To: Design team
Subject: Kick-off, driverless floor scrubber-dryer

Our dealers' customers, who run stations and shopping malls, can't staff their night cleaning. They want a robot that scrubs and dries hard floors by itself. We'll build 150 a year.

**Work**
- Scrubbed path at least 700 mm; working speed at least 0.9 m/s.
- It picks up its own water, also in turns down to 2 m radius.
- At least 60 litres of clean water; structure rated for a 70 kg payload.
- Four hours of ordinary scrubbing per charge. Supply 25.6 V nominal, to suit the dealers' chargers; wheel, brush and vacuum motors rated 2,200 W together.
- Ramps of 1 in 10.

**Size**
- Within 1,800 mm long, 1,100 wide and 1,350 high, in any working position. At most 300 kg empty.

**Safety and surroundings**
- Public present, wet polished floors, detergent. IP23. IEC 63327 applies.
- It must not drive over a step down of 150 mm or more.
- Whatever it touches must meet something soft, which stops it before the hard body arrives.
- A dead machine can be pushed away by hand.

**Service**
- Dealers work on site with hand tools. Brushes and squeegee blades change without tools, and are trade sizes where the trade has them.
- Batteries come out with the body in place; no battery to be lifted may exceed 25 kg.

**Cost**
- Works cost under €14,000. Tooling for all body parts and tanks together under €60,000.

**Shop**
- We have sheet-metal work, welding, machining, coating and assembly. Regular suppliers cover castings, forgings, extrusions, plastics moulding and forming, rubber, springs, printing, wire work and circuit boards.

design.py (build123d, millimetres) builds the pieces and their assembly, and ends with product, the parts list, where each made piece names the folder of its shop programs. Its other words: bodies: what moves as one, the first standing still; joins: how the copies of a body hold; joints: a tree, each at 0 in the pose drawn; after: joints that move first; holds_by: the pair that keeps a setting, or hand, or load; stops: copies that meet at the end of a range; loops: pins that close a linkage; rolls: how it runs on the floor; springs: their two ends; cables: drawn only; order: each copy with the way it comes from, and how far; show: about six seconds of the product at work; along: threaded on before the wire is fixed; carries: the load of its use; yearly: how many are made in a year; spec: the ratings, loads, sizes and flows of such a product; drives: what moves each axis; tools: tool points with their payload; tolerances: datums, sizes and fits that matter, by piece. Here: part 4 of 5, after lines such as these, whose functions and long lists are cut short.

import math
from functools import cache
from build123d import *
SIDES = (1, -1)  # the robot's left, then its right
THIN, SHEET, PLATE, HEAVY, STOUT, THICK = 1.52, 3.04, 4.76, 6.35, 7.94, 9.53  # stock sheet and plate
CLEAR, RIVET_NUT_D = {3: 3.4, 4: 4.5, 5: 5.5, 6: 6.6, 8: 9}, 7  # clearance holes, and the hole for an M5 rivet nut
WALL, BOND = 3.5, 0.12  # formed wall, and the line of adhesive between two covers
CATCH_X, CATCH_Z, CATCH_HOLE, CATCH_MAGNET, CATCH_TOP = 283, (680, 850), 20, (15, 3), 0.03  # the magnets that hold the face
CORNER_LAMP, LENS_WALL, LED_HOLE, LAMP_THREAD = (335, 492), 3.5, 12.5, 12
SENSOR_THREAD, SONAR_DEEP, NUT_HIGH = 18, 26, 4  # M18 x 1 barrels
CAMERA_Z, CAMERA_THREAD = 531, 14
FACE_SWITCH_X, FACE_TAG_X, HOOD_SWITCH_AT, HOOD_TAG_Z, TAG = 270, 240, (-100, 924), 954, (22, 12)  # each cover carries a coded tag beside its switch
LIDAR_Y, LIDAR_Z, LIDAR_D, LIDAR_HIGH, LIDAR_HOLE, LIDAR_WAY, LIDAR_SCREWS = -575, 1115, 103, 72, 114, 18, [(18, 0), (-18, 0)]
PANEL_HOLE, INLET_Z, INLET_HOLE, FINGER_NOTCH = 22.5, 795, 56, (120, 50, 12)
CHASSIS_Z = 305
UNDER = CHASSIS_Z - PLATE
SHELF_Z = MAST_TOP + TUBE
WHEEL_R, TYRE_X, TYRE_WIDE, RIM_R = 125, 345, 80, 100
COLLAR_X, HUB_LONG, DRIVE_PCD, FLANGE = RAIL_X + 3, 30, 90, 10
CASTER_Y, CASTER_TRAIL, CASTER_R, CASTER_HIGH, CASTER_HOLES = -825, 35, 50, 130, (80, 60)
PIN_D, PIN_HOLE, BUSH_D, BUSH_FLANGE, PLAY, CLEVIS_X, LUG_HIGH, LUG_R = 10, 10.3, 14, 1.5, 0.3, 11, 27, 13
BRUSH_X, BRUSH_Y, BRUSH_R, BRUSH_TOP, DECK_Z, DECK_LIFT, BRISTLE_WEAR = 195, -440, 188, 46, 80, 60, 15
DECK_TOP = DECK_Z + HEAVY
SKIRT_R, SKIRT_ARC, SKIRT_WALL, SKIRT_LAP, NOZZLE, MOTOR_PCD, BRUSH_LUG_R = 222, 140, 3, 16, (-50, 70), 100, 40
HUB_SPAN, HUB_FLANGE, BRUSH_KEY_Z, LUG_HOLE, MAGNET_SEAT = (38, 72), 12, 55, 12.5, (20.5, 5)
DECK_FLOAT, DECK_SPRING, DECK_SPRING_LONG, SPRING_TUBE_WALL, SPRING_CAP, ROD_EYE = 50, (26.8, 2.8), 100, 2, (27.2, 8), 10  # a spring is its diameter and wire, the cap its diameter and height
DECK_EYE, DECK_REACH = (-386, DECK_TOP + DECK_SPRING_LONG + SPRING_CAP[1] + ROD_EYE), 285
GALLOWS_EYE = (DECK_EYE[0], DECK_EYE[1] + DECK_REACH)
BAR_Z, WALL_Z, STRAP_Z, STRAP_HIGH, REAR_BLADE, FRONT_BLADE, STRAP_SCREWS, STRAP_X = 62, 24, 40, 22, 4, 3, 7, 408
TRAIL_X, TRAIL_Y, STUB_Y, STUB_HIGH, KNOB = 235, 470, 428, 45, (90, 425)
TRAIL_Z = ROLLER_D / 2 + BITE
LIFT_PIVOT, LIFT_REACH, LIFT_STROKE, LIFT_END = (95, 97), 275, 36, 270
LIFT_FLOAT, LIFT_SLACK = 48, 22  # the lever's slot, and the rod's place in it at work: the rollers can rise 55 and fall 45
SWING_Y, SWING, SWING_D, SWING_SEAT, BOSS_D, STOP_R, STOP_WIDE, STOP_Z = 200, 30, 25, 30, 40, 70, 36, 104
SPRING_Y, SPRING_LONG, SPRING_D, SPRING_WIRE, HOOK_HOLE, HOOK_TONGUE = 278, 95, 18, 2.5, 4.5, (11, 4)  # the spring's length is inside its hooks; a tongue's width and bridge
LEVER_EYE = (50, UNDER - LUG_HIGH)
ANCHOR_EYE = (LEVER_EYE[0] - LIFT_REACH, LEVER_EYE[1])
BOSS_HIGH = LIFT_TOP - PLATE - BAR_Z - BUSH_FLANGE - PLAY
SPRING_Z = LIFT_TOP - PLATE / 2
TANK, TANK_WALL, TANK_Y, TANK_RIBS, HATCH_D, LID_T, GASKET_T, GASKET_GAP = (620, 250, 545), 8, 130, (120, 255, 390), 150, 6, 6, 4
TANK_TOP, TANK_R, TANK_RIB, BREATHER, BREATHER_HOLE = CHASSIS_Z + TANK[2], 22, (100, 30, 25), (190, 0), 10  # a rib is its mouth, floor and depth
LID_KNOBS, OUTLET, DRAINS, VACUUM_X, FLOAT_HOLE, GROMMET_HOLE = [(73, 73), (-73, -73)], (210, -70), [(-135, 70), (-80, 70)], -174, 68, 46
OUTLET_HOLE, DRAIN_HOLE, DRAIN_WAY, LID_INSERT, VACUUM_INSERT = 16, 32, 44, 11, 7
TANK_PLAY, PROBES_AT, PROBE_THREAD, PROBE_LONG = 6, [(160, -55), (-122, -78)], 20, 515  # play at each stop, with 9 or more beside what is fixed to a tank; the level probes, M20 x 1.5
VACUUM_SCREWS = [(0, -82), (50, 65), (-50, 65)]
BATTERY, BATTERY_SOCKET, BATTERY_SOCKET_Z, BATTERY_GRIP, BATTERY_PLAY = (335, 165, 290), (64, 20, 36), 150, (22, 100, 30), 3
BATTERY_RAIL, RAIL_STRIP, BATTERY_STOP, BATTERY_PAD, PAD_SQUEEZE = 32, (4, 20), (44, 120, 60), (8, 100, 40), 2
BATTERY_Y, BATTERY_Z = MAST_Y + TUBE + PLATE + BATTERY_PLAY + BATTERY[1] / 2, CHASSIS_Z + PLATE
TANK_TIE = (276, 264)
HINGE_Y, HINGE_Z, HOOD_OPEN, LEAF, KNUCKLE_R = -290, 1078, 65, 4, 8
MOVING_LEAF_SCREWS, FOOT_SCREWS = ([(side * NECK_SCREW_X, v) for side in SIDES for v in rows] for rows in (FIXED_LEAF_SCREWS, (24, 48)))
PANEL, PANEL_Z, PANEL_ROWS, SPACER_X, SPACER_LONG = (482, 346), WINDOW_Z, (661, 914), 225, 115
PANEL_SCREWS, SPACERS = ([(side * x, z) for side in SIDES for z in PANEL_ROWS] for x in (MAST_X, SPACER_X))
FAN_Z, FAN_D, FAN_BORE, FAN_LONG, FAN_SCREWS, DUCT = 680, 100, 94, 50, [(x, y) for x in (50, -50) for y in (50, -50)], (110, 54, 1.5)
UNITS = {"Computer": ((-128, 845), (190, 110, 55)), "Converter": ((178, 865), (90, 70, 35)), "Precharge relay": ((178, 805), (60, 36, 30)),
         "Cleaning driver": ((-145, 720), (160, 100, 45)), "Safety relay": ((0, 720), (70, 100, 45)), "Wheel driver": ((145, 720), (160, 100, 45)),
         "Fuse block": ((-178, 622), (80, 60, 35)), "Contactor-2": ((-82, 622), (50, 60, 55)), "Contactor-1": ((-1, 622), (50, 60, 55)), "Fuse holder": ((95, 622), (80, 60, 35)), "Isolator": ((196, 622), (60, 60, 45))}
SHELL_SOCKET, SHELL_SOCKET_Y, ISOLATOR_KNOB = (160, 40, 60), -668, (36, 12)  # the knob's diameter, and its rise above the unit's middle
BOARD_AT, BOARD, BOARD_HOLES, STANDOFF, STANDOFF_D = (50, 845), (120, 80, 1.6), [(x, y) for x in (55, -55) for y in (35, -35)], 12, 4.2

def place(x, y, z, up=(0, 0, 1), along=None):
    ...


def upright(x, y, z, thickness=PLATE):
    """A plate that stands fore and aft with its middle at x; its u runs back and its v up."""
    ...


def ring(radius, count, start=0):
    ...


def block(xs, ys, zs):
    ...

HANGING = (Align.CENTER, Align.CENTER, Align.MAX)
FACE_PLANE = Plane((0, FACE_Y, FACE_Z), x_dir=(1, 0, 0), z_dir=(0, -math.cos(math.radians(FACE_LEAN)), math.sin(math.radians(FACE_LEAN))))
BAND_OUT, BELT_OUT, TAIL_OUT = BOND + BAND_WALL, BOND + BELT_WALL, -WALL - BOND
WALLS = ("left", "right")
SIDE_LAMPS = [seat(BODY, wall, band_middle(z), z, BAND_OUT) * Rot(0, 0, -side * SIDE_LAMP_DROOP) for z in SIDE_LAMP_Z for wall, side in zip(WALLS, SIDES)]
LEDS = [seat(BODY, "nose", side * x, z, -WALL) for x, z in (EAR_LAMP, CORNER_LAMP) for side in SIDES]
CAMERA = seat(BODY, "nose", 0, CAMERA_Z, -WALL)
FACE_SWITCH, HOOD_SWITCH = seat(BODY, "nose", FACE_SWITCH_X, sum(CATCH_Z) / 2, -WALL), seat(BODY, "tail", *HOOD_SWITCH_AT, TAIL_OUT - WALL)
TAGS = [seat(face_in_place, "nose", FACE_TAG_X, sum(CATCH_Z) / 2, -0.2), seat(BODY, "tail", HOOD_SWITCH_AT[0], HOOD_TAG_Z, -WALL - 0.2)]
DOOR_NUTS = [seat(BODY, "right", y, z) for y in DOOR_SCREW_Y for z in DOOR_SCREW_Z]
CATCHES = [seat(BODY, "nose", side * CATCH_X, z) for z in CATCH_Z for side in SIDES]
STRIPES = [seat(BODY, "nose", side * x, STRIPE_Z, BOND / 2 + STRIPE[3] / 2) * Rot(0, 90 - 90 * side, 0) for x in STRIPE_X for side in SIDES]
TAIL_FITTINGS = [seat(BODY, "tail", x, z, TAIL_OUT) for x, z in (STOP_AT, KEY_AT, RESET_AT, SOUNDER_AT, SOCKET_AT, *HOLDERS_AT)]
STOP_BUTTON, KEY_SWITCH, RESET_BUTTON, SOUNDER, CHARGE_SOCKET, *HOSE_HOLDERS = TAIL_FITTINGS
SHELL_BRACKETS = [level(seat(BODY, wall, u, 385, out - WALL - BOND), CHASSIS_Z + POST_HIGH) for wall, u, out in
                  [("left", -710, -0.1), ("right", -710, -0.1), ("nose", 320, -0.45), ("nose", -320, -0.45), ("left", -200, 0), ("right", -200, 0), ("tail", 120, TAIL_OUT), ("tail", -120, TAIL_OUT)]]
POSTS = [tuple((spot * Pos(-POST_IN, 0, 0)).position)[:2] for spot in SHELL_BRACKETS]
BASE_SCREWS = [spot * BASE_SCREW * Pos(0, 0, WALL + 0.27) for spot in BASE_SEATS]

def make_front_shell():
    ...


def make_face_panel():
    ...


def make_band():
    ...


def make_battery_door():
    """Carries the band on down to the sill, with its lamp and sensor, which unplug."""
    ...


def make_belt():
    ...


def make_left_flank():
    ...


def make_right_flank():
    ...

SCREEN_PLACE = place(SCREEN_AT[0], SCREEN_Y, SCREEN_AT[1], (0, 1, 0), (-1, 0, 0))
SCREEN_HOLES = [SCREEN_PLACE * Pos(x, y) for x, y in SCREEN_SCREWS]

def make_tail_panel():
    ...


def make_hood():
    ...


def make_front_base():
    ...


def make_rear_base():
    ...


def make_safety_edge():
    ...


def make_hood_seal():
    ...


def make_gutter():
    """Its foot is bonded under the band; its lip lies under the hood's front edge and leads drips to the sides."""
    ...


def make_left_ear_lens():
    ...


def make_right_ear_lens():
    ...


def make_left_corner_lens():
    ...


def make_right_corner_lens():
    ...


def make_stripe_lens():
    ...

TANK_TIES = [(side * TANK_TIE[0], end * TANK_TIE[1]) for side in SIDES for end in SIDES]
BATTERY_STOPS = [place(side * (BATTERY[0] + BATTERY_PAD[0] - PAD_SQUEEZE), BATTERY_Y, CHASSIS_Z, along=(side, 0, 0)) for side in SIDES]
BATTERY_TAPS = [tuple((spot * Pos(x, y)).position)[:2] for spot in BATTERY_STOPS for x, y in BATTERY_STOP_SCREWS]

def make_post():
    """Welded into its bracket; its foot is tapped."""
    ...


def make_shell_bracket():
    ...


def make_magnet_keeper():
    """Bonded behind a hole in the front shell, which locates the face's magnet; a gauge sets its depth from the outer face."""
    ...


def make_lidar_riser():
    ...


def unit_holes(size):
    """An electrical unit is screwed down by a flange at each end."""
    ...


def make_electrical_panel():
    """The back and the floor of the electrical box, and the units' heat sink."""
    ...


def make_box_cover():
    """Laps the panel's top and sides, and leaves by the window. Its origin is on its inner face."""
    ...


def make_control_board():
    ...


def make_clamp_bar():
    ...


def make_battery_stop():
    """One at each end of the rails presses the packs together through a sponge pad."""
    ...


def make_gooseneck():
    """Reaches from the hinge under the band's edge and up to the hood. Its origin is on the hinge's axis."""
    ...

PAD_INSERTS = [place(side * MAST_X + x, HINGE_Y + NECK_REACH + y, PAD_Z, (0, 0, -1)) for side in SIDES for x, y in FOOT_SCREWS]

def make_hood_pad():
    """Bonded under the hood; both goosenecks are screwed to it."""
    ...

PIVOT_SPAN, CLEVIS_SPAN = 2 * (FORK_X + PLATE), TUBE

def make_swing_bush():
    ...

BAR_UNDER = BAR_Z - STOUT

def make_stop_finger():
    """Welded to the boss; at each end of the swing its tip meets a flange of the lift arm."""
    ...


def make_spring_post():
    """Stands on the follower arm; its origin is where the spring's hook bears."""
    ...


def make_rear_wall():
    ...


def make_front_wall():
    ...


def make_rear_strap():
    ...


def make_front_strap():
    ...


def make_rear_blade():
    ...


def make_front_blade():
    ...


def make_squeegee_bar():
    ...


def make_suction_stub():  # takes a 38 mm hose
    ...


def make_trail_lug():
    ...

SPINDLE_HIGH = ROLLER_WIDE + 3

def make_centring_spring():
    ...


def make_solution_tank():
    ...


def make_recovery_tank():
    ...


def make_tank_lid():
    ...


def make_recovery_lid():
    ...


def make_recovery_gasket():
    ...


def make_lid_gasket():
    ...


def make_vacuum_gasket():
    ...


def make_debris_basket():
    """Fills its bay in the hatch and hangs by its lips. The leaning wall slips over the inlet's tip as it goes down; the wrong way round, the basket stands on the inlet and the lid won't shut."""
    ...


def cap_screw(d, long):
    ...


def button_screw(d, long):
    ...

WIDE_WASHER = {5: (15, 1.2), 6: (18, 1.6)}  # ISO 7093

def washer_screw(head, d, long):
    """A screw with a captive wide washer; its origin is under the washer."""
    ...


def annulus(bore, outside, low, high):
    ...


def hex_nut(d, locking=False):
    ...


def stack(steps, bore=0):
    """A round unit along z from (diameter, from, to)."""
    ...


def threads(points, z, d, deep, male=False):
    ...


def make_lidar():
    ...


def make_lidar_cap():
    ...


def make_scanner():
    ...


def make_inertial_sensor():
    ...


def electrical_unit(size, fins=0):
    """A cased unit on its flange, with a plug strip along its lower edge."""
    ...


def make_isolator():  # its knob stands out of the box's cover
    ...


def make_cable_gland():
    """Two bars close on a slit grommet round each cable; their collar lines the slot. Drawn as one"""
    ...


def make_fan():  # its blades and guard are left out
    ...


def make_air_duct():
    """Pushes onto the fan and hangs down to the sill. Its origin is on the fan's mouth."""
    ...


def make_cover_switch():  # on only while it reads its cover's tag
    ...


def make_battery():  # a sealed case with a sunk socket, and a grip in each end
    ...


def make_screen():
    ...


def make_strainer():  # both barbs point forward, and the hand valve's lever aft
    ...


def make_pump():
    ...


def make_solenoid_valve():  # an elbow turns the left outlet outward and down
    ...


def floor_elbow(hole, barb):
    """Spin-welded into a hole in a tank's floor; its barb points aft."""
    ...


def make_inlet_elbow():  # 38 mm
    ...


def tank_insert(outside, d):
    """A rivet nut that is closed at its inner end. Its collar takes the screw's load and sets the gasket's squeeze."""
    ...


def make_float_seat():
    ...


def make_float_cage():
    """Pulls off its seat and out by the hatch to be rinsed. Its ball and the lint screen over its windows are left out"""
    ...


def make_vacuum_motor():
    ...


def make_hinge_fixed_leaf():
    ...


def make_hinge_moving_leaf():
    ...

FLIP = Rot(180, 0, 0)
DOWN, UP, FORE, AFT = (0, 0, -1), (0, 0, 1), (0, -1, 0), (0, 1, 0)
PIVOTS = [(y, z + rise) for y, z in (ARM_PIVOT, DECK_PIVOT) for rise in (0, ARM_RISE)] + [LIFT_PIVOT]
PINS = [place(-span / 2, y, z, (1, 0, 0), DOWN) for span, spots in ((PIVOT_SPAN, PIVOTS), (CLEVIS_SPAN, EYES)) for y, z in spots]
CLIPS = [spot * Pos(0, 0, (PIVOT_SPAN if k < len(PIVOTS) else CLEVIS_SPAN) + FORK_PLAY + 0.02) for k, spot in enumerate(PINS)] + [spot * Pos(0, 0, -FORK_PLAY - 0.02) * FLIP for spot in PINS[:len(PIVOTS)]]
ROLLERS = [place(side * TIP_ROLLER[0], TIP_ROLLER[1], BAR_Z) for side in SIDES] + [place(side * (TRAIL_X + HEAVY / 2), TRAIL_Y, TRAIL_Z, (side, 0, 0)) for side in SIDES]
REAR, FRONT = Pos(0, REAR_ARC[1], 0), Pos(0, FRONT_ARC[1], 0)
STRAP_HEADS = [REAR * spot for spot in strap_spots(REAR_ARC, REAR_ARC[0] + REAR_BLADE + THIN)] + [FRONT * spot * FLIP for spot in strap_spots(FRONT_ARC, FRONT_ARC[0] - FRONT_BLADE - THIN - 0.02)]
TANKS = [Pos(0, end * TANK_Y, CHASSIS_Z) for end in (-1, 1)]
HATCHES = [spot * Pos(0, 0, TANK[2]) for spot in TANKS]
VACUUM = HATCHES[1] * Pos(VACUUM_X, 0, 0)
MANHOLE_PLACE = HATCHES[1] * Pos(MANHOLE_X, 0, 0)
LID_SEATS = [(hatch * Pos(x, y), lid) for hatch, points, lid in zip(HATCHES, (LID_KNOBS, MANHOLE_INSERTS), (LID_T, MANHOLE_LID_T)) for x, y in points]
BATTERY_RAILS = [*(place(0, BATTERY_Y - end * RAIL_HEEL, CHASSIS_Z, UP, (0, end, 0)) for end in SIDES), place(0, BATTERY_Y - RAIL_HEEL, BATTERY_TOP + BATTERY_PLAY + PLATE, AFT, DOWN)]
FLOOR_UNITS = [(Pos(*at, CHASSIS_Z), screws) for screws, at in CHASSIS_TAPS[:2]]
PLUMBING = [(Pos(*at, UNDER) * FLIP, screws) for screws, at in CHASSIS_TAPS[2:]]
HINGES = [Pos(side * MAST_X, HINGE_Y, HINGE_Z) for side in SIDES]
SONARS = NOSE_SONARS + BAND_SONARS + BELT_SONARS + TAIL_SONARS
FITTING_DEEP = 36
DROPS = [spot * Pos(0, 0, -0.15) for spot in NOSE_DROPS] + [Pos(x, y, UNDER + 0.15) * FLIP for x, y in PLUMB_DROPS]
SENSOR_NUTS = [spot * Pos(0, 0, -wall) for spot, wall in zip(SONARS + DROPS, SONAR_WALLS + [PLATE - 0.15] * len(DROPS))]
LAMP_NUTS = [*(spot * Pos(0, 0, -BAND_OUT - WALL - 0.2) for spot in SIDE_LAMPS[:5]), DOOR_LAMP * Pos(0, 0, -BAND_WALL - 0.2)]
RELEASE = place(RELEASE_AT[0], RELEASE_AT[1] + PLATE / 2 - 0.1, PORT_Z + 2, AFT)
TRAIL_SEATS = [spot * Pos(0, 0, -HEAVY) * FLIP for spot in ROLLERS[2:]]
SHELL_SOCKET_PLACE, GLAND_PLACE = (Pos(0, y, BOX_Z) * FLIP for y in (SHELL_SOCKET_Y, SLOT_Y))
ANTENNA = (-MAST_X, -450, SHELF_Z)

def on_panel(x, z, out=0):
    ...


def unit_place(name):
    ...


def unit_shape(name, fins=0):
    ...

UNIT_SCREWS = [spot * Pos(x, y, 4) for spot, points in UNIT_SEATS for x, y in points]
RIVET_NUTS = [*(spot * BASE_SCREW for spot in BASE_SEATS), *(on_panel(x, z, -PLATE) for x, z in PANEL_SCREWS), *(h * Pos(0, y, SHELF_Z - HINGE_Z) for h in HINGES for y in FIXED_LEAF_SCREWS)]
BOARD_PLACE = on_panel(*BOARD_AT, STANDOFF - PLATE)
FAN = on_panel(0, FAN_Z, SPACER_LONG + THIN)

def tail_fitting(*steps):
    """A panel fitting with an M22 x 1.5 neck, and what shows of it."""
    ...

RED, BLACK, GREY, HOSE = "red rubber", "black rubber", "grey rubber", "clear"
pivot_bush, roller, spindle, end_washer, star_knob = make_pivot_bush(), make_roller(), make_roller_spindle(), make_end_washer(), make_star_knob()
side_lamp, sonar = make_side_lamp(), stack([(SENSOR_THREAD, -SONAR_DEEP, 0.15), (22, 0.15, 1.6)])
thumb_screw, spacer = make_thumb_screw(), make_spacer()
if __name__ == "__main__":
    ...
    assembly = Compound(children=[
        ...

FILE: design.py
        *[spot * make_swing_bush() for spot in (Pos(0, SWING_Y, BAR_Z), Pos(0, SWING_Y, BAR_Z + BOSS_HIGH) * FLIP)],  # Swing bush
        Pos(0, SWING_Y, STOP_Z) * make_stop_finger(),  # Stop finger-1
        upright(0, SPRING_Y + SPRING_LONG, SPRING_Z) * make_spring_post(),  # Spring post-1
        place(0, SPRING_Y, SPRING_Z, AFT) * make_centring_spring(),  # Centring spring-1
        Pos(0, 0, BAR_UNDER) * make_squeegee_bar(),  # Squeegee bar-1
        REAR * make_rear_wall(),  # Rear wall-1
        FRONT * make_front_wall(),  # Front wall-1
        REAR * make_rear_blade(),  # Rear blade-1
        FRONT * make_front_blade(),  # Front blade-1
        REAR * make_rear_strap(),  # Rear strap-1
        FRONT * make_front_strap(),  # Front strap-1
        *[spot * thumb_screw for spot in STRAP_HEADS],  # Strap screw
        Pos(0, STUB_Y, BAR_Z) * make_suction_stub(),  # Suction stub-1
        *[upright(side * TRAIL_X, TRAIL_Y, TRAIL_Z, HEAVY) * make_trail_lug() for side in SIDES],  # Trail lug
        *[spot * Pos(0, 0, PLAY) * roller for spot in ROLLERS],  # Roller
        *[spot * spindle for spot in ROLLERS],  # Roller spindle
        *[spot * Pos(0, 0, SPINDLE_HIGH) * cap_screw(6, 25) for spot in ROLLERS[:2]],  # Roller screw
        *[spot * Pos(0, 0, SPINDLE_HIGH) * cap_screw(6, 35) for spot in ROLLERS[2:]],  # Trail screw
        *[spot * annulus(6.4, 12, 0, 1.6) for spot in TRAIL_SEATS],  # Trail washer
        *[spot * Pos(0, 0, 1.6) * hex_nut(6, True) for spot in TRAIL_SEATS],  # Trail nut
        *[spot * star_knob for spot in [*(Pos(side * KNOB[0], KNOB[1], BAR_Z + THICK) for side in SIDES), *(insert * Pos(0, 0, GASKET_GAP + lid) for insert, lid in LID_SEATS)]],  # Star knob

        TANKS[0] * make_solution_tank(),  # Solution tank-1
        TANKS[1] * make_recovery_tank(),  # Recovery tank-1
        TANKS[0] * Pos(*OUTLET) * floor_elbow(OUTLET_HOLE, 10),  # Tank outlet-1
        *[spot * Pos(*at) * floor_elbow(DRAIN_HOLE, 25) for spot, at in zip(TANKS, DRAINS)],  # Drain outlet
        place(0, TANK_Y + TANK[1] / 2, INLET_Z, AFT) * stack([(50, -TANK_WALL - 3, -TANK_WALL), (GROMMET_HOLE + 0.6, -TANK_WALL, 0), (54, 0, 3)], 37),  # Inlet grommet-1
        Pos(0, 0, INLET_Z) * make_inlet_elbow(),  # Inlet elbow-1
        *[spot * tank_insert(LID_INSERT, 8) for spot, _ in LID_SEATS],  # Lid insert
        HATCHES[0] * Pos(0, 0, GASKET_GAP) * make_tank_lid(),  # Tank lid-1
        HATCHES[0] * Pos(0, 0, GASKET_GAP - GASKET_T) * make_lid_gasket(),  # Lid gasket-1
        MANHOLE_PLACE * Pos(0, 0, GASKET_GAP) * make_recovery_lid(),  # Recovery lid-1
        MANHOLE_PLACE * Pos(0, 0, GASKET_GAP - GASKET_T) * make_recovery_gasket(),  # Recovery gasket-1
        HATCHES[1] * make_debris_basket(),  # Debris basket-1
        HATCHES[0] * Pos(*BREATHER) * stack([(BREATHER_HOLE + 0.8, -TANK_WALL, 0), (18, 0, 5)], 4),  # Breather-1
        *[spot * Pos(*at) * stack([(12, -PROBE_LONG, -12), (PROBE_THREAD, -12, 0), (34, 0, 22)]) for spot, at in zip(HATCHES, PROBES_AT)],  # Level probe
        VACUUM * make_float_seat(),  # Float seat-1
        VACUUM * make_float_cage(),  # Float cage-1
        VACUUM * Pos(0, 0, GASKET_GAP - GASKET_T) * make_vacuum_gasket(),  # Vacuum gasket-1
        VACUUM * Pos(0, 0, GASKET_GAP) * make_vacuum_motor(),  # Vacuum motor-1
        *[VACUUM * Pos(x, y) * tank_insert(VACUUM_INSERT, 5) for x, y in VACUUM_SCREWS],  # Vacuum insert
        *[VACUUM * Pos(x, y, GASKET_GAP + 4) * cap_screw(5, 12) for x, y in VACUUM_SCREWS],  # Vacuum screw
        *[spot * block((PLATE, PLATE + RAIL_STRIP[0]), (-BATTERY[0], BATTERY[0]), (BATTERY_RAIL - RAIL_STRIP[1], BATTERY_RAIL)) for spot in BATTERY_RAILS],  # Rail strip
        *[Pos(side * BATTERY[0] / 2, BATTERY_Y, BATTERY_Z) * make_battery() for side in SIDES],  # Battery
        *[spot * make_battery_stop() for spot in BATTERY_STOPS],  # Battery stop
        *[spot * Pos(-BATTERY_PAD[0] / 2, 0, BATTERY_STOP[2] - 3) * Box(*BATTERY_PAD, align=HANGING) for spot in BATTERY_STOPS],  # Battery pad
        *[Pos(x, y, CHASSIS_Z + PLATE) * washer_screw(cap_screw, 6, 20) for x, y in BATTERY_TAPS],  # Battery stop screw
        *[Pos(side * TANK_TIE[0], 0, TANK_TOP) * Rot(0, 0, 90) * make_clamp_bar() for side in SIDES],  # Clamp bar
        *[Pos(x, y, TANK_TOP + 17) * annulus(0, 8, -570, 0) for x, y in TANK_TIES],  # Tank rod
        *[Pos(x, y, CHASSIS_Z) * hex_nut(8) for x, y in TANK_TIES],  # Jam nut
        *[Pos(x, y, TANK_TOP + SHEET) * hex_nut(8, True) for x, y in TANK_TIES],  # Lock nut
        PLUMBING[0][0] * make_strainer(),  # Strainer-1
        PLUMBING[1][0] * make_pump(),  # Pump-1
        PLUMBING[2][0] * make_solenoid_valve(),  # Solenoid valve-1

        on_panel(0, PANEL_Z, -PLATE) * make_electrical_panel(),  # Electrical panel-1
        *[spot * button_screw(5, 16) for spot in [*(on_panel(x, z) for x, z in PANEL_SCREWS), *(nut * Pos(0, 0, LEAF) for nut in RIVET_NUTS[-4:])]],  # Mast screw
        unit_place("Computer") * unit_shape("Computer", 16),  # Computer-1
        unit_place("Converter") * unit_shape("Converter", 6),  # Converter-1
        unit_place("Precharge relay") * unit_shape("Precharge relay"),  # Precharge relay-1
        unit_place("Safety relay") * unit_shape("Safety relay"),  # Safety relay-1
        unit_place("Wheel driver") * unit_shape("Wheel driver", 12),  # Wheel driver-1
        unit_place("Cleaning driver") * unit_shape("Cleaning driver", 12),  # Cleaning driver-1
        *[unit_place(name) * unit_shape(name) for name in ("Contactor-1", "Contactor-2")],  # Contactor
        unit_place("Fuse holder") * unit_shape("Fuse holder"),  # Fuse holder-1
        unit_place("Fuse block") * unit_shape("Fuse block"),  # Fuse block-1
        unit_place("Isolator") * make_isolator(),  # Isolator-1
        SHELL_SOCKET_PLACE * electrical_unit(SHELL_SOCKET),  # Shell socket-1
        GLAND_PLACE * make_cable_gland(),  # Cable gland-1
        *[on_panel(x, z) * spacer for x, z in SPACERS],  # Spacer
        on_panel(0, PANEL_Z, SPACER_LONG) * make_box_cover(),  # Box cover-1
        *[on_panel(x, z, SPACER_LONG + THIN) * button_screw(5, 10) for x, z in SPACERS],  # Cover screw
        FAN * make_fan(),  # Fan-1
        *[FAN * Pos(x, y, -THIN) * FLIP * button_screw(5, 16) for x, y in FAN_SCREWS],  # Fan screw
        *[FAN * Pos(x, y, 4) * hex_nut(5, True) for x, y in FAN_SCREWS],  # Fan nut
        FAN * Pos(0, 0, FAN_LONG) * make_air_duct(),  # Air duct-1
        Pos(*ANTENNA) * block((-12, 12), (-45, 45), (0, 12)),  # Antenna-1
        *[spot * cap_screw(4, 8) for spot in UNIT_SCREWS],  # Unit screw
        BOARD_PLACE * make_control_board(),  # Control board-1
        *[BOARD_PLACE * Pos(x, y, -STANDOFF) * annulus(3, STANDOFF_D, 0, STANDOFF) for x, y in BOARD_HOLES],  # Standoff
        *[BOARD_PLACE * Pos(x, y, BOARD[2]) * button_screw(3, 6) for x, y in BOARD_HOLES],  # Board screw
        FLOOR_UNITS[0][0] * make_scanner(),  # Scanner-1
        FLOOR_UNITS[1][0] * make_inertial_sensor(),  # Inertial sensor-1
        Pos(0, LIDAR_Y, SHELF_Z + PLATE) * make_lidar_riser(),  # Lidar riser-1
        Pos(0, LIDAR_Y, SHELF_Z) * stack([(LIDAR_WAY + 0.8, 0, PLATE), (24, -2, 0)], 14),  # Cable grommet-1
        Pos(0, LIDAR_Y, LIDAR_Z) * make_lidar(),  # Lidar-1
        Pos(0, LIDAR_Y, LIDAR_Z) * make_lidar_cap(),  # Lidar cap-1
        Pos(0, LIDAR_Y, LIDAR_Z) * annulus(LIDAR_D - 0.6, LIDAR_HOLE + 6, -8, 8),  # Lidar seal-1
        *[Pos(x, LIDAR_Y + y, SHELF_Z) * FLIP * cap_screw(5, 55) for x, y in LIDAR_SCREWS],  # Lidar screw
        *[spot * make_hinge_fixed_leaf() for spot in HINGES],  # Hinge fixed leaf
        *[spot * make_hinge_moving_leaf() for spot in HINGES],  # Hinge moving leaf
        *[spot * make_gooseneck() for spot in HINGES],  # Gooseneck
        *[spot * place(x, KNUCKLE_R - LEAF, z, FORE) * button_screw(5, 10) for spot in HINGES for x, z in MOVING_LEAF_SCREWS],  # Hinge screw
        Pos() * make_hood_pad(),  # Hood pad-1
        *[spot * annulus(5, 6, -10, 0) for spot in PAD_INSERTS],  # Pad insert
        *[spot * Pos(0, 0, HEAVY) * washer_screw(button_screw, 5, 16) for spot in PAD_INSERTS],  # Pad screw

        Pos() * make_front_shell(),  # Front shell-1
        Location(FACE_PLANE) * make_face_panel(),  # Face panel-1
        Pos() * make_band(),  # Band-1
        Pos() * make_belt(),  # Belt-1
        Pos() * make_battery_door(),  # Battery door-1
        *[spot * annulus(5, RIVET_NUT_D, -12, 0) for spot in DOOR_NUTS],  # Door nut
        *[spot * Pos(0, 0, BAND_OUT + 0.1) * washer_screw(button_screw, 5, 16) for spot in DOOR_NUTS],  # Door screw
        Pos() * make_left_flank(),  # Left flank-1
        Pos() * make_right_flank(),  # Right flank-1
        Pos() * make_tail_panel(),  # Tail panel-1
        Pos() * make_hood(),  # Hood-1
        Pos() * make_hood_seal(),  # Hood seal-1
        Pos() * make_gutter(),  # Gutter-1
        Pos() * make_front_base(),  # Front base-1
        Pos() * make_rear_base(),  # Rear base-1
        Pos() * make_safety_edge(),  # Safety edge-1
        *[Pos(x, y, CHASSIS_Z) * make_post() for x, y in POSTS],  # Post
        *[Pos(x, y, UNDER) * FLIP * washer_screw(cap_screw, 6, 20) for x, y in POSTS],  # Post screw
        *[spot * make_shell_bracket() for spot in SHELL_BRACKETS],  # Shell bracket
        *[spot * washer_screw(button_screw, 5, 16) for spot in BASE_SCREWS],  # Base screw
        *[spot * make_magnet_keeper() for spot in CATCHES],  # Magnet keeper
        *[spot * Pos(0, 0, CATCH_TOP - CATCH_MAGNET[1]) * annulus(0, CATCH_MAGNET[0], 0, CATCH_MAGNET[1]) for spot in CATCHES],  # Face magnet
        Pos() * make_left_ear_lens(),  # Left ear lens-1
        Pos() * make_right_ear_lens(),  # Right ear lens-1
        Pos() * make_left_corner_lens(),  # Left corner lens-1
        Pos() * make_right_corner_lens(),  # Right corner lens-1
        *[spot * make_stripe_lens() for spot in STRIPES],  # Stripe lens
        *[spot * stack([(22, -14, -0.3), (LAMP_THREAD, -0.3, 3)]) for spot in LEDS],  # Lens lamp
        *[spot * Pos(0, 0, 0.15) * side_lamp for spot in SIDE_LAMPS[:2]],  # Red lamp
        *[spot * Pos(0, 0, 0.15) * side_lamp for spot in SIDE_LAMPS[2:4]],  # Amber lamp
        *[spot * Pos(0, 0, 0.15) * side_lamp for spot in SIDE_LAMPS[4:]],  # Blue lamp
        *[spot * annulus(LAMP_THREAD, 18, -NUT_HIGH, 0) for spot in LAMP_NUTS],  # Lamp nut
        *[spot * sonar for spot in SONARS],  # Ultrasonic sensor
        *[spot * sonar for spot in DROPS],  # Drop sensor
        *[spot * annulus(SENSOR_THREAD, 24, -NUT_HIGH, 0) for spot in SENSOR_NUTS],  # Sensor nut
        CAMERA * stack([(30, -24, -0.35), (CAMERA_THREAD, -0.35, WALL + 0.5)]),  # Camera-1
        FACE_SWITCH * make_cover_switch(),  # Face switch-1
        HOOD_SWITCH * make_cover_switch(),  # Hood switch-1
        *[spot * annulus(0, TAG[0], -TAG[1], 0) for spot in TAGS],  # Coded tag
        SCREEN_PLACE * make_screen(),  # Screen-1
        *[spot * Pos(0, 0, 8) * button_screw(5, 20) for spot in SCREEN_HOLES],  # Screen screw
        *[spot * Pos(0, 0, -WALL) * FLIP * hex_nut(5, True) for spot in SCREEN_HOLES],  # Screen nut
        STOP_BUTTON * tail_fitting((30, 0.1, 10), (20, 10, 18), (40, 18, 30)),  # Stop button-1
        KEY_SWITCH * tail_fitting((30, 0.1, 10), (18, 10, 16)),  # Key switch-1
        RESET_BUTTON * tail_fitting((30, 0.1, 10), (22, 10, 12)),  # Reset button-1
        SOUNDER * tail_fitting((30, 0.1, 14)),  # Sounder-1
        CHARGE_SOCKET * tail_fitting((44, 0.1, 6), (36, 6, 26)),  # Charge socket-1
        *[spot * tail_fitting((30, 0.1, 6), (16, 6, 52), (46, 52, 98)) for spot in HOSE_HOLDERS],  # Drain cap
        *[spot * annulus(22, 27, -WALL - 5.5, -WALL - 0.5) for spot in [*TAIL_FITTINGS, RELEASE * Pos(0, 0, WALL + 0.6 - PLATE)]],  # Panel nut
    ])


# ---- The product ----

def made(material, finish, *names, **more):
    return {name: {"folder": name.lower().replace(" ", "_"), "material": material, "finish": finish, **more} for name in names}


def bought(what, finish, grams, *names, **more):
    return {name: {"bought": what, "finish": finish, "grams": grams, **more} for name in names}


def copies(name, *numbers):
    """Copies of a piece: copies("Pin", 4) is Pin-1 to Pin-4, copies("Pin", 3, 4) is Pin-3 and Pin-4."""
    return [f"{name}-{k}" for k in range(numbers[0] if len(numbers) > 1 else 1, numbers[-1] + 1)]


def put(what, way=UP, travel=100, **more):
    return {"put": [what] if isinstance(what, str) else what, "from": list(way), "travel": travel, **more}


def lead(what, *path):
    """Put in along several straight moves, listed from its place outward."""
    return {"put": [what] if isinstance(what, str) else what, "path": [[round(v, 2) for v in move] for move in path]}


def group(name, way, travel, *steps):
    return [{"group": name, "steps": list(steps)}, put("@" + name, way, travel)]


def square_to(name, spots, travel, sense=1, first=1):
    """Each copy comes along the z of its place."""
    return [put(f"{name}-{k}", [round(sense * v, 4) for v in Plane(spot).z_dir], travel) for k, spot in enumerate(spots, first)]


def pinned(k, *onward):
    """A pin and its clips; onward leads a pin out from between its neighbours."""
    name, span = (f"Pivot pin-{k}", PIVOT_SPAN) if k <= len(PIVOTS) else (f"Clevis pin-{k - len(PIVOTS)}", CLEVIS_SPAN)
    return [lead(name, (-span - 6, 0, 0), *onward), put([f"E-clip-{n}" for n in range(k, len(CLIPS) + 1, len(PINS))], UP, 16)]


def bushed(arm, *pivots):
    return [put(arm), *(put(f"Pivot bush-{2 * k - 1 + i}", (side, 0, 0), 12) for k in pivots for i, side in enumerate(SIDES))]


def hinge(name, on, moves, at, axis, **more):
    return {"name": name, "type": "hinge", "on": on, "moves": moves, "at": list(at), "axis": list(axis), **more}


def wheel_drive(k, side):
    out, inward, (a, b) = (side, 0, 0), (-side, 0, 0), (2 * k - 1, 2 * k)
    return [lead([f"Wheel gearmotor-{k}", f"Wheel gearmotor output-{k}"], (-12 * side, 0, 0), (0, 0, -200)),
            *group(f"axle {k}", out, 60, put(f"Axle-{k}"), put(f"Drive key-{k}", (0, 0, side), 10), put([f"Bearing inner ring-{a}", f"Bearing outer ring-{a}"], out), put(f"Axle sleeve-{a}", out),
                   put([f"Bearing inner ring-{b}", f"Bearing outer ring-{b}"], out), put(f"Bearing housing-{k}", out), put(f"Shaft seal-{k}", out, 60), put(f"Axle sleeve-{b}", out, 60),
                   put(f"Wheel key-{k}", (0, 0, side), 10)),
            put(copies("Housing screw", 4 * k - 3, 4 * k), out, 35)]


PAINT, WHITE, GLOSS, SILVER, AMBER, STEEL, ZINC = "black paint", "#f4f2e8 paint", "#101010 paint", "#b9b8b2 paint", "#e8780c plastic", "stainless steel", "zinc steel"
ACROSS, RIGHT = (1, 0, 0), (-1, 0, 0)
ON_DOOR = ["Ultrasonic sensor-7", "Sensor nut-7", "Blue lamp-2", "Lamp nut-6"]
SKIN_FITTINGS = [*square_to("Ultrasonic sensor", SONARS, 30), *square_to("Sensor nut", SONARS, 26, -1),
                 *[step for k, colour in enumerate(("Red", "Amber", "Blue")) for step in square_to(f"{colour} lamp", SIDE_LAMPS[2 * k:2 * k + 2], 20)],
                 *[lead(f"Lamp nut-{k}", Plane(spot).z_dir * -100, (0, 0, -650)) for k, spot in enumerate(SIDE_LAMPS, 1)]]
WHEEL_MOTOR = "brushless gear motor 24 V 400 W 3000 rpm 36:1, hollow shaft 20, with 1024-line encoder, 2 N m spring brake, its hand release lever and switch"
BRUSH_MOTOR = "brushless gear motor 24 V 450 W 3000 rpm 18:1, shaft 20, with Hall encoder"
ACTUATOR = "self-locking linear actuator 24 V 30 W 1000 N, stroke 100, with potentiometer and end switches"
CASTER_UNIT = "swivel castor 100 mm, polyurethane tread, 200 kg"
DISC_BRUSH = "disc brush 15 inch, nylon bristles, three lugs on a steel keeper"
TORQUE_HINGE = "torque hinge 8 N m with end stops"
FLOAT_VALVE = "ball float shut-off: spin-weld seat, and pull-off cage with lint screen"
BARREL = {size: threads([(0, 0)], 0, size, -deep, male=True) for size, deep in ((SENSOR_THREAD, SONAR_DEEP), (LAMP_THREAD, 16))}
PANEL_NECK = [{"male": True, "d": 22, "pitch": 1.5, "from": [0, 0, 0], "to": [0, 0, -FITTING_DEEP]}]
HANDS = list(enumerate(WALLS, 1))
UNIT_SCREW_COUNT = sum(len(unit_holes(size)) for _, size in UNITS.values())  # then come 4 on the chassis, 8 under it, 2 of the socket and 4 of the gland strip
A2 = {"material": "stainless steel 304"}

product = {
    "name": "Autonomous floor scrubbing robot",
    "yearly": 150,
    "pieces": {
        **made("mild steel S235", PAINT, "Chassis plate", "Side rail", "Cross rib", "Cheek", "Caster seat", "Hanger", "Anchor lug", "Gallows", "Base bracket", "Battery rail", "Mast", "Mast arm", "Lidar shelf", "Tank stop",
               "Release bracket", "Drop bracket", "Left cradle", "Right cradle"),
        **made("mild steel S235", ZINC, "Clamp bar", "Battery stop"),

        **made("stainless steel 304", STEEL, "Shell bracket", "Post", "Gooseneck", "Deck plate", "Deck post", "Spring tube", "Deck arm", "Pivot plate", "Lift arm", "Swing seat", "Lift lever", "Swing pin", "Follower arm",
               "Swing boss", "Stop finger", "Spring post", "Debris basket"),
        **made("stainless steel 430", STEEL, "Magnet keeper"),
        **made("stainless steel 304", PAINT, "Squeegee bar", "Rear wall", "Front wall", "Suction stub", "Trail lug", "Rear strap", "Front strap"),
        **made("stainless steel 303", STEEL, "Pivot pin", "Clevis pin", "End washer", "Axle sleeve", "Roller spindle"),
        **made("stainless steel 304", STEEL, "Centring spring", "Pressure spring"),
        **made("steel C45", "blackened steel", "Axle"),
        **made("aluminium 6061-T6", "aluminium", "Bearing housing", "Brush hub", "Lidar riser"),
        **made("aluminium 6061-T6", "#d9d9d2 paint", "Wheel hub"),
        **made("aluminium 5052-H32", "aluminium", "Electrical panel", "Box cover"),
        **made("acetal (POM)", "black plastic", "Pivot bush", "Swing bush", "Roller", "Spring cap"),
        **made("rubber", "#c4c3b8 rubber", "Tyre"),
        **made("rubber EPDM", BLACK, "Skirt"),
        **made("rubber NR", "#9c2f28 rubber", "Rear blade", "Front blade"),
        **made("foam", "black foam", "Lid gasket", "Recovery gasket", "Vacuum gasket"),
        **made("HDPE", "#dfe6ea plastic", "Solution tank"),
        **made("HDPE", "#6f767b plastic", "Recovery tank"),
        **made("acrylic", "clear", "Tank lid", "Recovery lid"),
        **made("ABS", WHITE, "Front shell", "Left flank", "Right flank", "Tail panel", "Hood"),
        **made("ABS", SILVER, "Band", "Belt", "Battery door"),
        **made("ABS", GLOSS, "Front base", "Rear base"),
        **made("ABS", "black plastic", "Brush guard"),
        **made("PC", "#0a0a0c plastic", "Face panel"),
        **made("resin", AMBER, "Left ear lens", "Right ear lens"),
        **made("resin", "#b4560e plastic", "Left corner lens", "Right corner lens"),
        **made("acrylic", "#b4560e plastic", "Stripe lens"),
        **made("PA12", "white plastic", "Hood pad"),
        **made("FR4", "green", "Control board"),
        **bought(WHEEL_MOTOR, "dark grey paint", 6800, "Wheel gearmotor", threads=threads(ring(DRIVE_PCD / 2, 4, 45), 0, 8, -16)),
        **bought(WHEEL_MOTOR, "steel", 190, "Wheel gearmotor output"),
        **bought(BRUSH_MOTOR, PAINT, 6200, "Brush gearmotor", threads=threads(ring(MOTOR_PCD / 2, 4, 45), 0, 8, 16)),
        **bought(BRUSH_MOTOR, "steel", 250, "Brush gearmotor shaft", threads=threads([(0, 0)], HUB_SPAN[0] + 1, 8, 19)),
        **bought(ACTUATOR, "aluminium", 950, "Deck actuator", "Squeegee actuator"),
        **bought(ACTUATOR, "chrome", 180, "Deck actuator rod", "Squeegee actuator rod"),
        **bought(CASTER_UNIT, ZINC, 400, "Caster plate", "Caster fork"),
        **bought(CASTER_UNIT, "#6e2a26 rubber", 450, "Caster wheel"),
        **bought(TORQUE_HINGE, ZINC, 60, "Hinge fixed leaf", "Hinge moving leaf"),
        **bought(DISC_BRUSH, "#c9c6b4 plastic", 1600, "Brush"),
        **bought(DISC_BRUSH, "stainless steel", 140, "Brush keeper", material="stainless steel 430"),
        **bought("shaft seal DIN 3760 A 32 x 47 x 7", BLACK, 15, "Shaft seal", material="rubber NBR"),
        **bought("parallel key DIN 6885 A 8 x 7 x 22", "steel", 9, "Wheel key"),
        **bought("parallel key DIN 6885 A 6 x 6 x 22", "steel", 6, "Drive key"),
        **bought("star knob 40 with stainless stud M8 x 20", "black plastic", 30, "Star knob", threads=threads([(0, 0)], 0, 8, -20, male=True)),
        **bought("knurled thumb screw M5 x 12", STEEL, 12, "Strap screw", **A2, threads=threads([(0, 0)], 0, 5, -12, male=True)),
        **{name: {"bought": f"{head} screw M{d} x {long} with captive wide washer", "finish": finish, "grams": grams, **A2, "threads": threads([(0, 0)], 0, d, WIDE_WASHER[d][1] - long, male=True)}
           for name, head, d, long, finish, grams in (("Base screw", "button", 5, 16, "blackened steel", 5), ("Pad screw", "button", 5, 16, STEEL, 5), ("Door screw", "button", 5, 16, STEEL, 5),
                                                      ("Post screw", "cap", 6, 20, STEEL, 10), ("Battery stop screw", "cap", 6, 20, STEEL, 10))},
        **bought(f"hexagon spacer M5 x {SPACER_LONG}, male and female", ZINC, 48, "Spacer", material="steel", threads=[*threads([(0, 0)], 0, 5, -7, male=True), *threads([(0, 0)], SPACER_LONG, 5, -12)]),
        **bought("hose barb 10 mm, M10", "grey plastic", 5, "Nozzle", threads=threads([(0, 0)], 0, 10, -10, male=True)),
        **bought("spin-weld elbow with 10 mm barb", "white plastic", 20, "Tank outlet", material="HDPE"),
        **bought("spin-weld elbow with 25 mm barb", "white plastic", 30, "Drain outlet", material="HDPE"),
        **bought(FLOAT_VALVE, "white plastic", 55, "Float seat", "Float cage", material="HDPE"),
        **bought("tank grommet 38 x 46", BLACK, 12, "Inlet grommet", material="rubber EPDM"),
        **bought("cable grommet 14 x 18", BLACK, 1, "Cable grommet", material="rubber EPDM"),
        **bought("edge grommet for 5 mm plate", BLACK, 12, "Edge grommet", material="rubber EPDM"),
        **bought("push-in tank breather 10 mm with splash valve", BLACK, 2, "Breather", material="rubber EPDM"),
        **bought("closed-cell sponge sleeve, wall 9", "black foam", 3, "Lidar seal", material="foam"),
        **bought("self-adhesive sponge strip 8 x 5.5", "white foam", 15, "Hood seal", material="foam"),
        **bought("gutter strip 34 wide", BLACK, 160, "Gutter", material="rubber EPDM"),
        **bought("split cable gland strip 470 long, with a slit EPDM grommet that grips each cable", "black plastic", 210, "Cable gland"),
        **bought("self-adhesive sponge pad 100 x 40 x 8", "black foam", 6, "Battery pad", material="foam"),
        **bought("self-adhesive felt strip 20 x 4", "grey felt", 15, "Rail strip", material="felt"),
        **bought("duct fan 24 V 5 W, 100 mm, 110 m3/h free, with flange, finger guard and plug", "black plastic", 220, "Fan"),
        **bought("flat duct 110 x 54 with elbow to 100 round and filter mat", "black plastic", 290, "Air duct", material="PVC"),
        **bought("flush slotted rivet nut M5 for plastics", STEEL, 2, "Door nut", **A2, threads=threads([(0, 0)], 0, 5, -12)),
        **bought("closed-end rivet nut M8 for plastics, with collar", STEEL, 12, "Lid insert", **A2, threads=threads([(0, 0)], GASKET_GAP, 8, -18)),
        **bought("closed-end rivet nut M5 for plastics, with collar", STEEL, 5, "Vacuum insert", **A2, threads=threads([(0, 0)], GASKET_GAP, 5, -18)),
        **bought("knurled flush rivet nut M5", ZINC, 2, "Rivet nut", material="steel", threads=threads([(0, 0)], 0, 5, -12)),
        **bought("suction elbow 38 mm", "black plastic", 110, "Inlet elbow", material="PP"),
        **bought("drain hose cap with its holder", "black plastic", 70, "Drain cap", threads=PANEL_NECK),
        **bought("three-stage vacuum motor 24 V 500 W 17 kPa with silencer", "dark grey paint", 2900, "Vacuum motor"),
        **bought("strainer with hand valve, 10 mm barbs", "grey plastic", 160, "Strainer"),
        **bought("diaphragm pump 24 V 30 W 4 L/min", "black plastic", 620, "Pump"),
        **bought("solenoid valve 24 V 6 W, normally closed, two outlets", "black plastic", 190, "Solenoid valve"),
        **bought("sealed LiFePO4 battery 25.6 V 100 Ah, IP65, with BMS protection, thermistor, 125 A fuse and touch-proof socket", "#27384d plastic", 21000, "Battery"),
        **bought("fanless navigation computer 12 V 35 W with CAN, Wi-Fi and 4G", "aluminium", 1900, "Computer"),
        **bought("DC-DC converter, 24 V 8 A and 12 V 5 A", "aluminium", 450, "Converter"),
        **bought("programmable two-channel safety relay 24 V, 24 inputs, 6 outputs, with CAN, contactor monitoring and speed monitoring of two axes", "yellow plastic", 350, "Safety relay"),
        **bought("dual servo driver 24 V 2 x 20 A, 45 A peak, with brake outputs and safe torque off", PAINT, 950, "Wheel driver"),
        **bought("five-channel motor driver 24 V 90 A, 140 A peak (brushes 2 x 50 A), with safe torque off and two level inputs", PAINT, 1100, "Cleaning driver"),
        **bought("contactor 24 V 200 A with mirror contact", "grey plastic", 480, "Contactor"),
        **bought("precharge relay 24 V 10 A with 10 ohm resistor", "grey plastic", 90, "Precharge relay"),
        **bought("battery isolator switch 250 A with door knob", "#c0281e plastic", 300, "Isolator"),
        **bought("covered fuse holder with 125 A, 50 A and 10 A fuses", "black plastic", 220, "Fuse holder"),
        **bought("covered fuse block 200 A with 100 A and 60 A fuses and negative bar", "black plastic", 260, "Fuse block"),
        **bought("latching multipole socket with its plug, 2 x 50 A and 64 signal pins, IP65", "dark grey paint", 450, "Shell socket"),
        **bought("RFID-coded safety switch 24 V, range 20, two monitored outputs, M12, with plug", "black plastic", 20, "Face switch", "Hood switch", threads=threads([(0, 0)], -0.3, LAMP_THREAD, 3.3, male=True)),
        **bought("coded RFID tag 22 x 12", "yellow plastic", 5, "Coded tag", material="ABS"),
        **bought("safety edge 24 V: skinned foam bumper moulded to the outline, 75 deep, 50 of travel, with 8k2 end resistor and plug", "#101010 plastic", 1300, "Safety edge", material="foam"),
        **bought("optical drop sensor 24 V, M18, range 600, with set switching distance and plug", "black plastic", 25, "Drop sensor", threads=BARREL[SENSOR_THREAD]),
        **bought("level probe 24 V, M20, 500 long, with seal and plug", "grey plastic", 110, "Level probe", material="PP", threads=threads([(0, 0)], 0, PROBE_THREAD, -12, male=True)),
        **bought("self-adhesive Wi-Fi and 4G antenna", "black plastic", 25, "Antenna"),
        **bought("twist-lock pull handle for a Bowden cable", "#c0281e plastic", 110, "Brake release", threads=PANEL_NECK),
        **bought("16-line lidar 12 V 8 W", "#0f4a63 plastic", 650, "Lidar", threads=threads(LIDAR_SCREWS, 0, 5, 10)),
        **bought("16-line lidar 12 V 8 W", "aluminium", 180, "Lidar cap"),
        **bought("planar laser scanner 12 V 3 W with warning and stop field outputs", "#0f3550 plastic", 190, "Scanner"),
        **bought("inertial sensor 5 V", "#c0281e plastic", 40, "Inertial sensor"),
        **bought("USB camera 5 V, M14, with plug", "black plastic", 25, "Camera", threads=threads([(0, 0)], -0.35, CAMERA_THREAD, WALL + 0.85, male=True)),
        **bought("ultrasonic sensor 24 V, RS-485, M18, with plugs", "#dcdad0 plastic", 18, "Ultrasonic sensor", threads=BARREL[SENSOR_THREAD]),
        **{name: {"bought": f"ring nut M{size} x 1", "finish": "black plastic", "grams": 1, "threads": threads([(0, 0)], 0, size, -NUT_HIGH)} for name, size in (("Sensor nut", SENSOR_THREAD), ("Lamp nut", LAMP_THREAD))},
        **bought("touch screen 7 inch 12 V 6 W with bezel gasket and plug", "black plastic", 650, "Screen"),
        **bought("emergency stop button 22 mm, two NC contacts", "#c0281e plastic", 70, "Stop button", threads=PANEL_NECK),
        **bought("key switch 22 mm: off, on, and a sprung third position", STEEL, 60, "Key switch", threads=PANEL_NECK),
        **bought("push button 22 mm, one NO contact", "#2a5fb4 plastic", 35, "Reset button", threads=PANEL_NECK),
        **bought("panel buzzer 22 mm, 24 V 0.5 W, 80 dB, with plug", "black plastic", 25, "Sounder", threads=PANEL_NECK),
        **bought("touch-proof charge socket 29.2 V 50 A with pilot contact and cap", "black plastic", 80, "Charge socket", threads=PANEL_NECK),
        **bought("ring nut M22 x 1.5", "black plastic", 3, "Panel nut", threads=[{"male": False, "d": 22, "pitch": 1.5, "from": [0, 0, -WALL - 0.5], "to": [0, 0, -WALL - 5.5]}]),
        **bought("amber LED lamp 24 V 0.5 W, M12, with plugs", "#ffb040 plastic", 8, "Lens lamp", threads=threads([(0, 0)], -0.3, LAMP_THREAD, 3.3, male=True)),
        **{f"{colour.title()} lamp": {"bought": f"{colour} LED marker lamp 24 V 1 W, M12, with plugs", "finish": f"{tint} plastic", "grams": 30, "threads": BARREL[LAMP_THREAD]}
           for colour, tint in (("red", "#ff8a66"), ("amber", "#ffd08a"), ("blue", "#b4c8ff"))},
        # Screws are bought with a nylon locking patch, as a liquid locker would craze the ABS; their sizes leave it out
        **{name: {"bought": size} for name, size in {
            "Bearing inner ring": "BEARING 6205", "Bearing outer ring": "BEARING 6205", "Magnet": "MAGNET 20x5", "Face magnet": "MAGNET 15x3", "Pad insert": "INSERT M5x10",
            "Standoff": "STANDOFF M3x12", "Tank rod": "ROD M8x570", "Jam nut": "ISO4032 M8", "Lock nut": "ISO7040 M8", "Board screw": "ISO7380 M3x6", "Skirt rivet": "RIVET 4x6"}.items()},
        # Stainless A2 against the detergent and the damp air
        **{name: {"bought": size, "finish": STEEL, **A2} for name, size in {
            "E-clip": "DIN6799 8", "Housing screw": "ISO4762 M8x30", "End screw": "ISO4762 M8x25", "Caster screw": "ISO4762 M8x16", "Brush motor screw": "ISO4762 M8x20", "Hanger screw": "ISO4762 M8x16",
            "Roller screw": "ISO4762 M6x25", "Lidar screw": "ISO4762 M5x55", "Vacuum screw": "ISO4762 M5x12", "Unit screw": "ISO4762 M4x8", "Guard screw": "ISO7380 M5x10", "Hinge screw": "ISO7380 M5x10",
            "Mast screw": "ISO7380 M5x16", "Cover screw": "ISO7380 M5x10", "Screen screw": "ISO7380 M5x20", "Hanger washer": "ISO7089 M8", "Trail screw": "ISO4762 M6x35", "Trail washer": "ISO7089 M6",
            "Trail nut": "ISO7040 M6", "Screen nut": "ISO7040 M5", "Fan screw": "ISO7380 M5x16", "Fan nut": "ISO7040 M5"}.items()},
    },
    "bodies": {
        "frame": [],
        **{f"{hand} wheel": [*(f"{name}-{k}" for name in ("Wheel gearmotor output", "Axle", "Wheel key", "Drive key", "Wheel hub", "Tyre", "End washer", "End screw")),
                             *copies("Bearing inner ring", 2 * k - 1, 2 * k), *copies("Axle sleeve", 2 * k - 1, 2 * k)] for k, hand in HANDS},
        "caster fork": ["Caster fork-1"],
        "caster wheel": ["Caster wheel-1"],
        "lower arm": ["Deck arm-1", *copies("Pivot bush", 2), *copies("Pivot bush", 5, 6)],
        "upper arm": ["Deck arm-2", *copies("Pivot bush", 3, 4), *copies("Pivot bush", 7, 8)],
        "deck": ["Deck plate-1", "Spring tube-1", *copies("Pivot pin", 3, 4), *(f"E-clip-{k}" for k in (3, 4, 12, 13)), *copies("Brush motor screw", 8), *copies("Guard screw", 8), *copies("Skirt rivet", 8),
                 *(copy for name in ("Deck post", "Brush gearmotor", "Brush guard", "Skirt", "Nozzle") for copy in copies(name, 2))],
        "deck pin": ["Clevis pin-2", "E-clip-7", "Spring cap-1", "Pressure spring-1"],
        "deck actuator": ["Deck actuator-1"],
        "deck rod": ["Deck actuator rod-1"],
        **{f"{hand} brush": [f"Brush gearmotor shaft-{k}", f"Brush hub-{k}", f"Brush-{k}", f"Brush keeper-{k}", f"Drive key-{k + 2}", f"End washer-{k + 2}", f"End screw-{k + 2}", *copies("Magnet", 3 * k - 2, 3 * k)] for k, hand in HANDS},
        "lift arm": ["Lift arm-1", "Swing seat-1", *copies("Lift lever", 2), "Swing pin-1", "End washer-5", "End screw-5", *copies("Pivot bush", 9, 10), "Centring spring-1"],
        "lever pin": ["Clevis pin-4", "E-clip-9"],
        "squeegee actuator": ["Squeegee actuator-1"],
        "squeegee rod": ["Squeegee actuator rod-1"],
        "squeegee": [*(f"{name}-1" for name in ("Follower arm", "Swing boss", "Stop finger", "Spring post", "Squeegee bar", "Rear wall", "Front wall", "Rear blade", "Front blade", "Rear strap", "Front strap", "Suction stub")),
                     *copies("Swing bush", 2), *copies("Strap screw", 2 * STRAP_SCREWS), *copies("Roller spindle", 4),
                     *(copy for name in ("Trail lug", "Roller screw", "Trail screw", "Trail washer", "Trail nut", "Star knob") for copy in copies(name, 2))],
        **{f"roller {k}": [f"Roller-{k}"] for k in range(1, 5)},
        "hood": ["Hood-1", "Hood seal-1", "Coded tag-2", "Hood pad-1", *copies("Pad insert", 8), *copies("Pad screw", 8), *copies("Gooseneck", 2), *copies("Hinge moving leaf", 2), *copies("Hinge screw", 8)],
    },
    "joins": [
        # MIG welds of the chassis
        *[[copy, "Chassis plate-1", "weld"] for name, count in (("Side rail", 2), ("Cross rib", 4), ("Cheek", 2), ("Hanger", 2), ("Anchor lug", 2), ("Gallows", 2), ("Base bracket", 10), ("Battery rail", 2), ("Mast", 2),
                                                                ("Tank stop", 2), ("Left cradle", 2), ("Right cradle", 2), ("Release bracket", 1), ("Drop bracket", 3)) for copy in copies(name, count)],
        *[[f"Cross rib-{rib}", f"{name}-{k}", "weld"] for name, ribs in (("Side rail", (1, 2, 3, 4)), ("Cheek", (1, 2)), ("Hanger", (4,))) for rib in ribs for k in (1, 2)],
        *[[a, b, "weld"] for k in (1, 2) for a, b in (("Caster seat-1", f"Cheek-{k}"), (f"Mast arm-{k}", f"Mast-{k}"), ("Lidar shelf-1", f"Mast arm-{k}"), ("Battery rail-3", f"Mast-{k}"))],
        # Rivet nuts, drawn before they are upset
        *[[f"Rivet nut-{k}", host, "crimp"] for k, host in enumerate([*copies("Base bracket", 10), *(f"{name}-{k}" for name in ("Mast", "Mast arm") for k in (1, 1, 2, 2))], 1)],
        *[[f"Door nut-{k}", host, "crimp"] for k, host in enumerate(2 * ["Front shell-1"] + 2 * ["Right flank-1"], 1)],
        # TIG welds in stainless steel
        *[[a, b, "weld"] for k in (1, 2) for a, b in ((f"Deck post-{k}", "Deck plate-1"), (f"Lift lever-{k}", "Swing seat-1"), (f"Trail lug-{k}", "Squeegee bar-1"))],
        *[[f"Post-{k}", f"Shell bracket-{k}", "weld"] for k in range(1, 9)], ["Spring tube-1", "Deck plate-1", "weld"], ["Swing seat-1", "Lift arm-1", "weld"],
        *[[f"{name}-1", "Squeegee bar-1", "weld"] for name in ("Rear wall", "Front wall", "Suction stub")],
        ["Swing pin-1", "Swing seat-1", "weld"], ["Swing boss-1", "Follower arm-1", "weld"], ["Spring post-1", "Follower arm-1", "weld"], ["Stop finger-1", "Swing boss-1", "weld"],
        # The tanks' fittings are spin-welded; their rivet nuts are drawn before they are upset behind the wall
        ["Tank outlet-1", "Solution tank-1", "weld"], ["Drain outlet-1", "Solution tank-1", "weld"], ["Drain outlet-2", "Recovery tank-1", "weld"], ["Float seat-1", "Recovery tank-1", "weld"],
        *[[copy, tank, "crimp"] for tank, held in (("Solution tank-1", copies("Lid insert", 2)), ("Recovery tank-1", [*copies("Lid insert", 3, 6), *copies("Vacuum insert", 3)])) for copy in held],
        ["Float cage-1", "Float seat-1", "press"], ["Breather-1", "Solution tank-1", "press"], ["Inlet grommet-1", "Recovery tank-1", "press"], ["Air duct-1", "Fan-1", "press"], ["Antenna-1", "Mast arm-2", "glue"],
        ["Inlet elbow-1", "Inlet grommet-1", "press"], ["Cable grommet-1", "Lidar shelf-1", "press"], ["Lidar seal-1", "Lidar-1", "press"],
        *[[copy, "Chassis plate-1", "press"] for copy in copies("Edge grommet", 2)],
        ["Lid gasket-1", "Tank lid-1", "glue"], ["Recovery gasket-1", "Recovery lid-1", "glue"], ["Vacuum gasket-1", "Vacuum motor-1", "glue"],
        *[[f"Battery pad-{k}", f"Battery stop-{k}", "glue"] for k in (1, 2)], *[[f"Rail strip-{k}", f"Battery rail-{k}", "glue"] for k in (1, 2, 3)],
        *[[f"Bearing inner ring-{k}", f"Axle-{(k + 1) // 2}", "press"] for k in range(1, 5)],
        *[join for k in (1, 2) for join in ([f"Shaft seal-{k}", f"Bearing housing-{k}", "press"], [f"Tyre-{k}", f"Wheel hub-{k}", "glue"], [f"Swing bush-{k}", "Swing boss-1", "press"])],
        *[[f"Magnet-{k}", f"{name}-{(k + 2) // 3}", how] for k in range(1, 7) for name, how in (("Brush hub", "glue"), ("Brush keeper", "magnet"))],
        *[[f"Pivot bush-{2 * k - i}", arm, "press"] for k, arm in enumerate([*copies("Deck arm", 2) * 2, "Lift arm-1"], 1) for i in (0, 1)],
        *[[copy, "Electrical panel-1", "press"] for copy in copies("Standoff", 4)],
        *[[copy, "Hood pad-1", "press"] for copy in copies("Pad insert", 8)],
        ["Debris basket-1", "Recovery tank-1", "rests"],
        # The face comes off by hand; its switch then stops the robot, and the box behind it needs a key for its screws
        *[[f"Face magnet-{k}", other, how] for k in range(1, 5) for other, how in (("Face panel-1", "glue"), (f"Magnet keeper-{k}", "magnet"))],
        # The shell is bonded with methacrylate adhesive on a fixture that has the chassis' holes for its posts. It stays on: hood, face and battery door give the way in
        *[[copy, cover, "glue"] for cover, held in {
            "Band-1": ["Front shell-1", "Left flank-1", "Right flank-1", "Gutter-1"],
            "Hood-1": ["Hood pad-1", "Hood seal-1", "Coded tag-2"],
            "Face panel-1": ["Coded tag-1"],
            "Front base-1": ["Safety edge-1"],
            "Belt-1": ["Left flank-1", "Right flank-1"],
            "Left flank-1": ["Tail panel-1", "Shell bracket-5"],
            "Right flank-1": ["Tail panel-1", "Shell bracket-6"],
            "Tail panel-1": copies("Shell bracket", 7, 8),
            "Front shell-1": [*copies("Magnet keeper", 4), "Left ear lens-1", "Right ear lens-1", "Left corner lens-1", "Right corner lens-1", *copies("Stripe lens", 4), *copies("Shell bracket", 4)]}.items() for copy in held],
    ],
    "joints": [
        *[hinge(f"{hand} wheel", "frame", f"{hand} wheel", (side * TYRE_X, 0, WHEEL_R), ACROSS) for hand, side in zip(WALLS, SIDES)],
        hinge("caster swivel", "frame", "caster fork", (0, CASTER_Y, CASTER_HIGH - 15), UP, holds_by="load"),
        hinge("caster wheel", "caster fork", "caster wheel", (0, CASTER_Y + CASTER_TRAIL, CASTER_R), ACROSS),
        hinge("lower arm", "frame", "lower arm", (0, *PIVOTS[0]), ACROSS),
        hinge("upper arm", "frame", "upper arm", (0, *PIVOTS[1]), ACROSS),
        hinge("deck pivot", "lower arm", "deck", (0, *PIVOTS[2]), ACROSS),
        hinge("deck actuator eye", "frame", "deck actuator", (0, *GALLOWS_EYE), ACROSS),
        {"name": "deck lift", "type": "slide", "on": "deck actuator", "moves": "deck rod", "at": [0, DECK_EYE[0], DECK_EYE[1] + 100], "axis": list(UP), "range": [-DECK_FLOAT / 2 - BRISTLE_WEAR, DECK_LIFT], "after": {"deck float": 0}},
        {"name": "deck float", "type": "slide", "on": "deck", "moves": "deck pin", "at": [0, *DECK_EYE], "axis": list(DOWN), "range": [0, DECK_FLOAT], "holds_by": "load"},
        *[hinge(f"{hand} brush", "deck", f"{hand} brush", (side * BRUSH_X, BRUSH_Y, DECK_TOP), UP) for hand, side in zip(WALLS, SIDES)],
        hinge("lift arm", "frame", "lift arm", (0, *LIFT_PIVOT), ACROSS),
        hinge("squeegee actuator eye", "frame", "squeegee actuator", (0, *ANCHOR_EYE), ACROSS),
        {"name": "squeegee lift", "type": "slide", "on": "squeegee actuator", "moves": "squeegee rod", "at": [0, LEVER_EYE[0] - 100, LEVER_EYE[1]], "axis": list(FORE), "range": [-LIFT_SLACK, LIFT_STROKE], "after": {"squeegee float": 0}},
        {"name": "squeegee float", "type": "slide", "on": "lift arm", "moves": "lever pin", "at": [0, *LEVER_EYE], "axis": list(AFT), "range": [0, LIFT_FLOAT], "holds_by": "load"},
        hinge("squeegee swing", "lift arm", "squeegee", (0, SWING_Y, BAR_Z + BOSS_HIGH / 2), UP, range=[-SWING, SWING], holds_by="load"),
        *[hinge(f"roller {k}", "squeegee", f"roller {k}", (spot * Pos(0, 0, SPINDLE_HIGH / 2)).position, Plane(spot).z_dir) for k, spot in enumerate(ROLLERS, 1)],
        hinge("hood", "frame", "hood", (0, HINGE_Y, HINGE_Z), ACROSS, range=[0, HOOD_OPEN], holds_by=["Hinge fixed leaf-1", "Hinge moving leaf-1"]),
    ],
    "loops": [{"between": pair, "at": [0, *at], "axis": list(ACROSS)} for pair, at in ((["upper arm", "deck"], PIVOTS[3]), (["deck rod", "deck pin"], DECK_EYE), (["squeegee rod", "lever pin"], LEVER_EYE))],
    "stops": [*({"joint": "squeegee swing", "at": side * SWING, "between": ["Stop finger-1", "Lift arm-1"]} for side in SIDES),
              *({"joint": "deck float", "at": at, "between": ["Clevis pin-2", "Spring tube-1"]} for at in (0, DECK_FLOAT)),
              *({"joint": "squeegee float", "at": at, "between": ["Clevis pin-4", "Lift lever-1"]} for at in (0, LIFT_FLOAT))],
    "springs": [{"copy": "Centring spring-1", "from": ["lift arm", [0, SPRING_Y, SPRING_Z]], "to": ["squeegee", [0, SPRING_Y + SPRING_LONG, SPRING_Z]]},
                {"copy": "Pressure spring-1", "from": ["deck", [0, DECK_EYE[0], DECK_TOP]], "to": ["deck pin", [0, DECK_EYE[0], DECK_TOP + DECK_SPRING_LONG]]}],
    "rolls": {"along": list(FORE), "wheels": [["left wheel", "Tyre-1"], ["right wheel", "Tyre-2"], ["caster wheel", "Caster wheel-1"]]},
    "drives": [
        *[{"joint": f"{hand} wheel", "by": [f"Wheel gearmotor-{k}", f"Wheel gearmotor output-{k}"], "rated": 38, "peak": 85, "speed": 480, "brake": True} for k, hand in HANDS],
        *[{"joint": f"{hand} brush", "by": [f"Brush gearmotor-{k}", f"Brush gearmotor shaft-{k}"], "rated": 22, "peak": 45, "speed": 1000} for k, hand in HANDS],
        {"joint": "deck lift", "by": ["Deck actuator-1", "Deck actuator rod-1"], "rated": 1000, "peak": 1200, "speed": 10, "brake": True},
        {"joint": "squeegee lift", "by": ["Squeegee actuator-1", "Squeegee actuator rod-1"], "rated": 1000, "peak": 1200, "speed": 10, "brake": True},
    ],
    "tools": [{"on": "Solution tank-1", "at": [0, -TANK_Y, CHASSIS_Z + TANK[2] / 2], "payload_kg": 70}],
    "carries": [{"on": ["Solution tank-1"], "newtons": 700}],
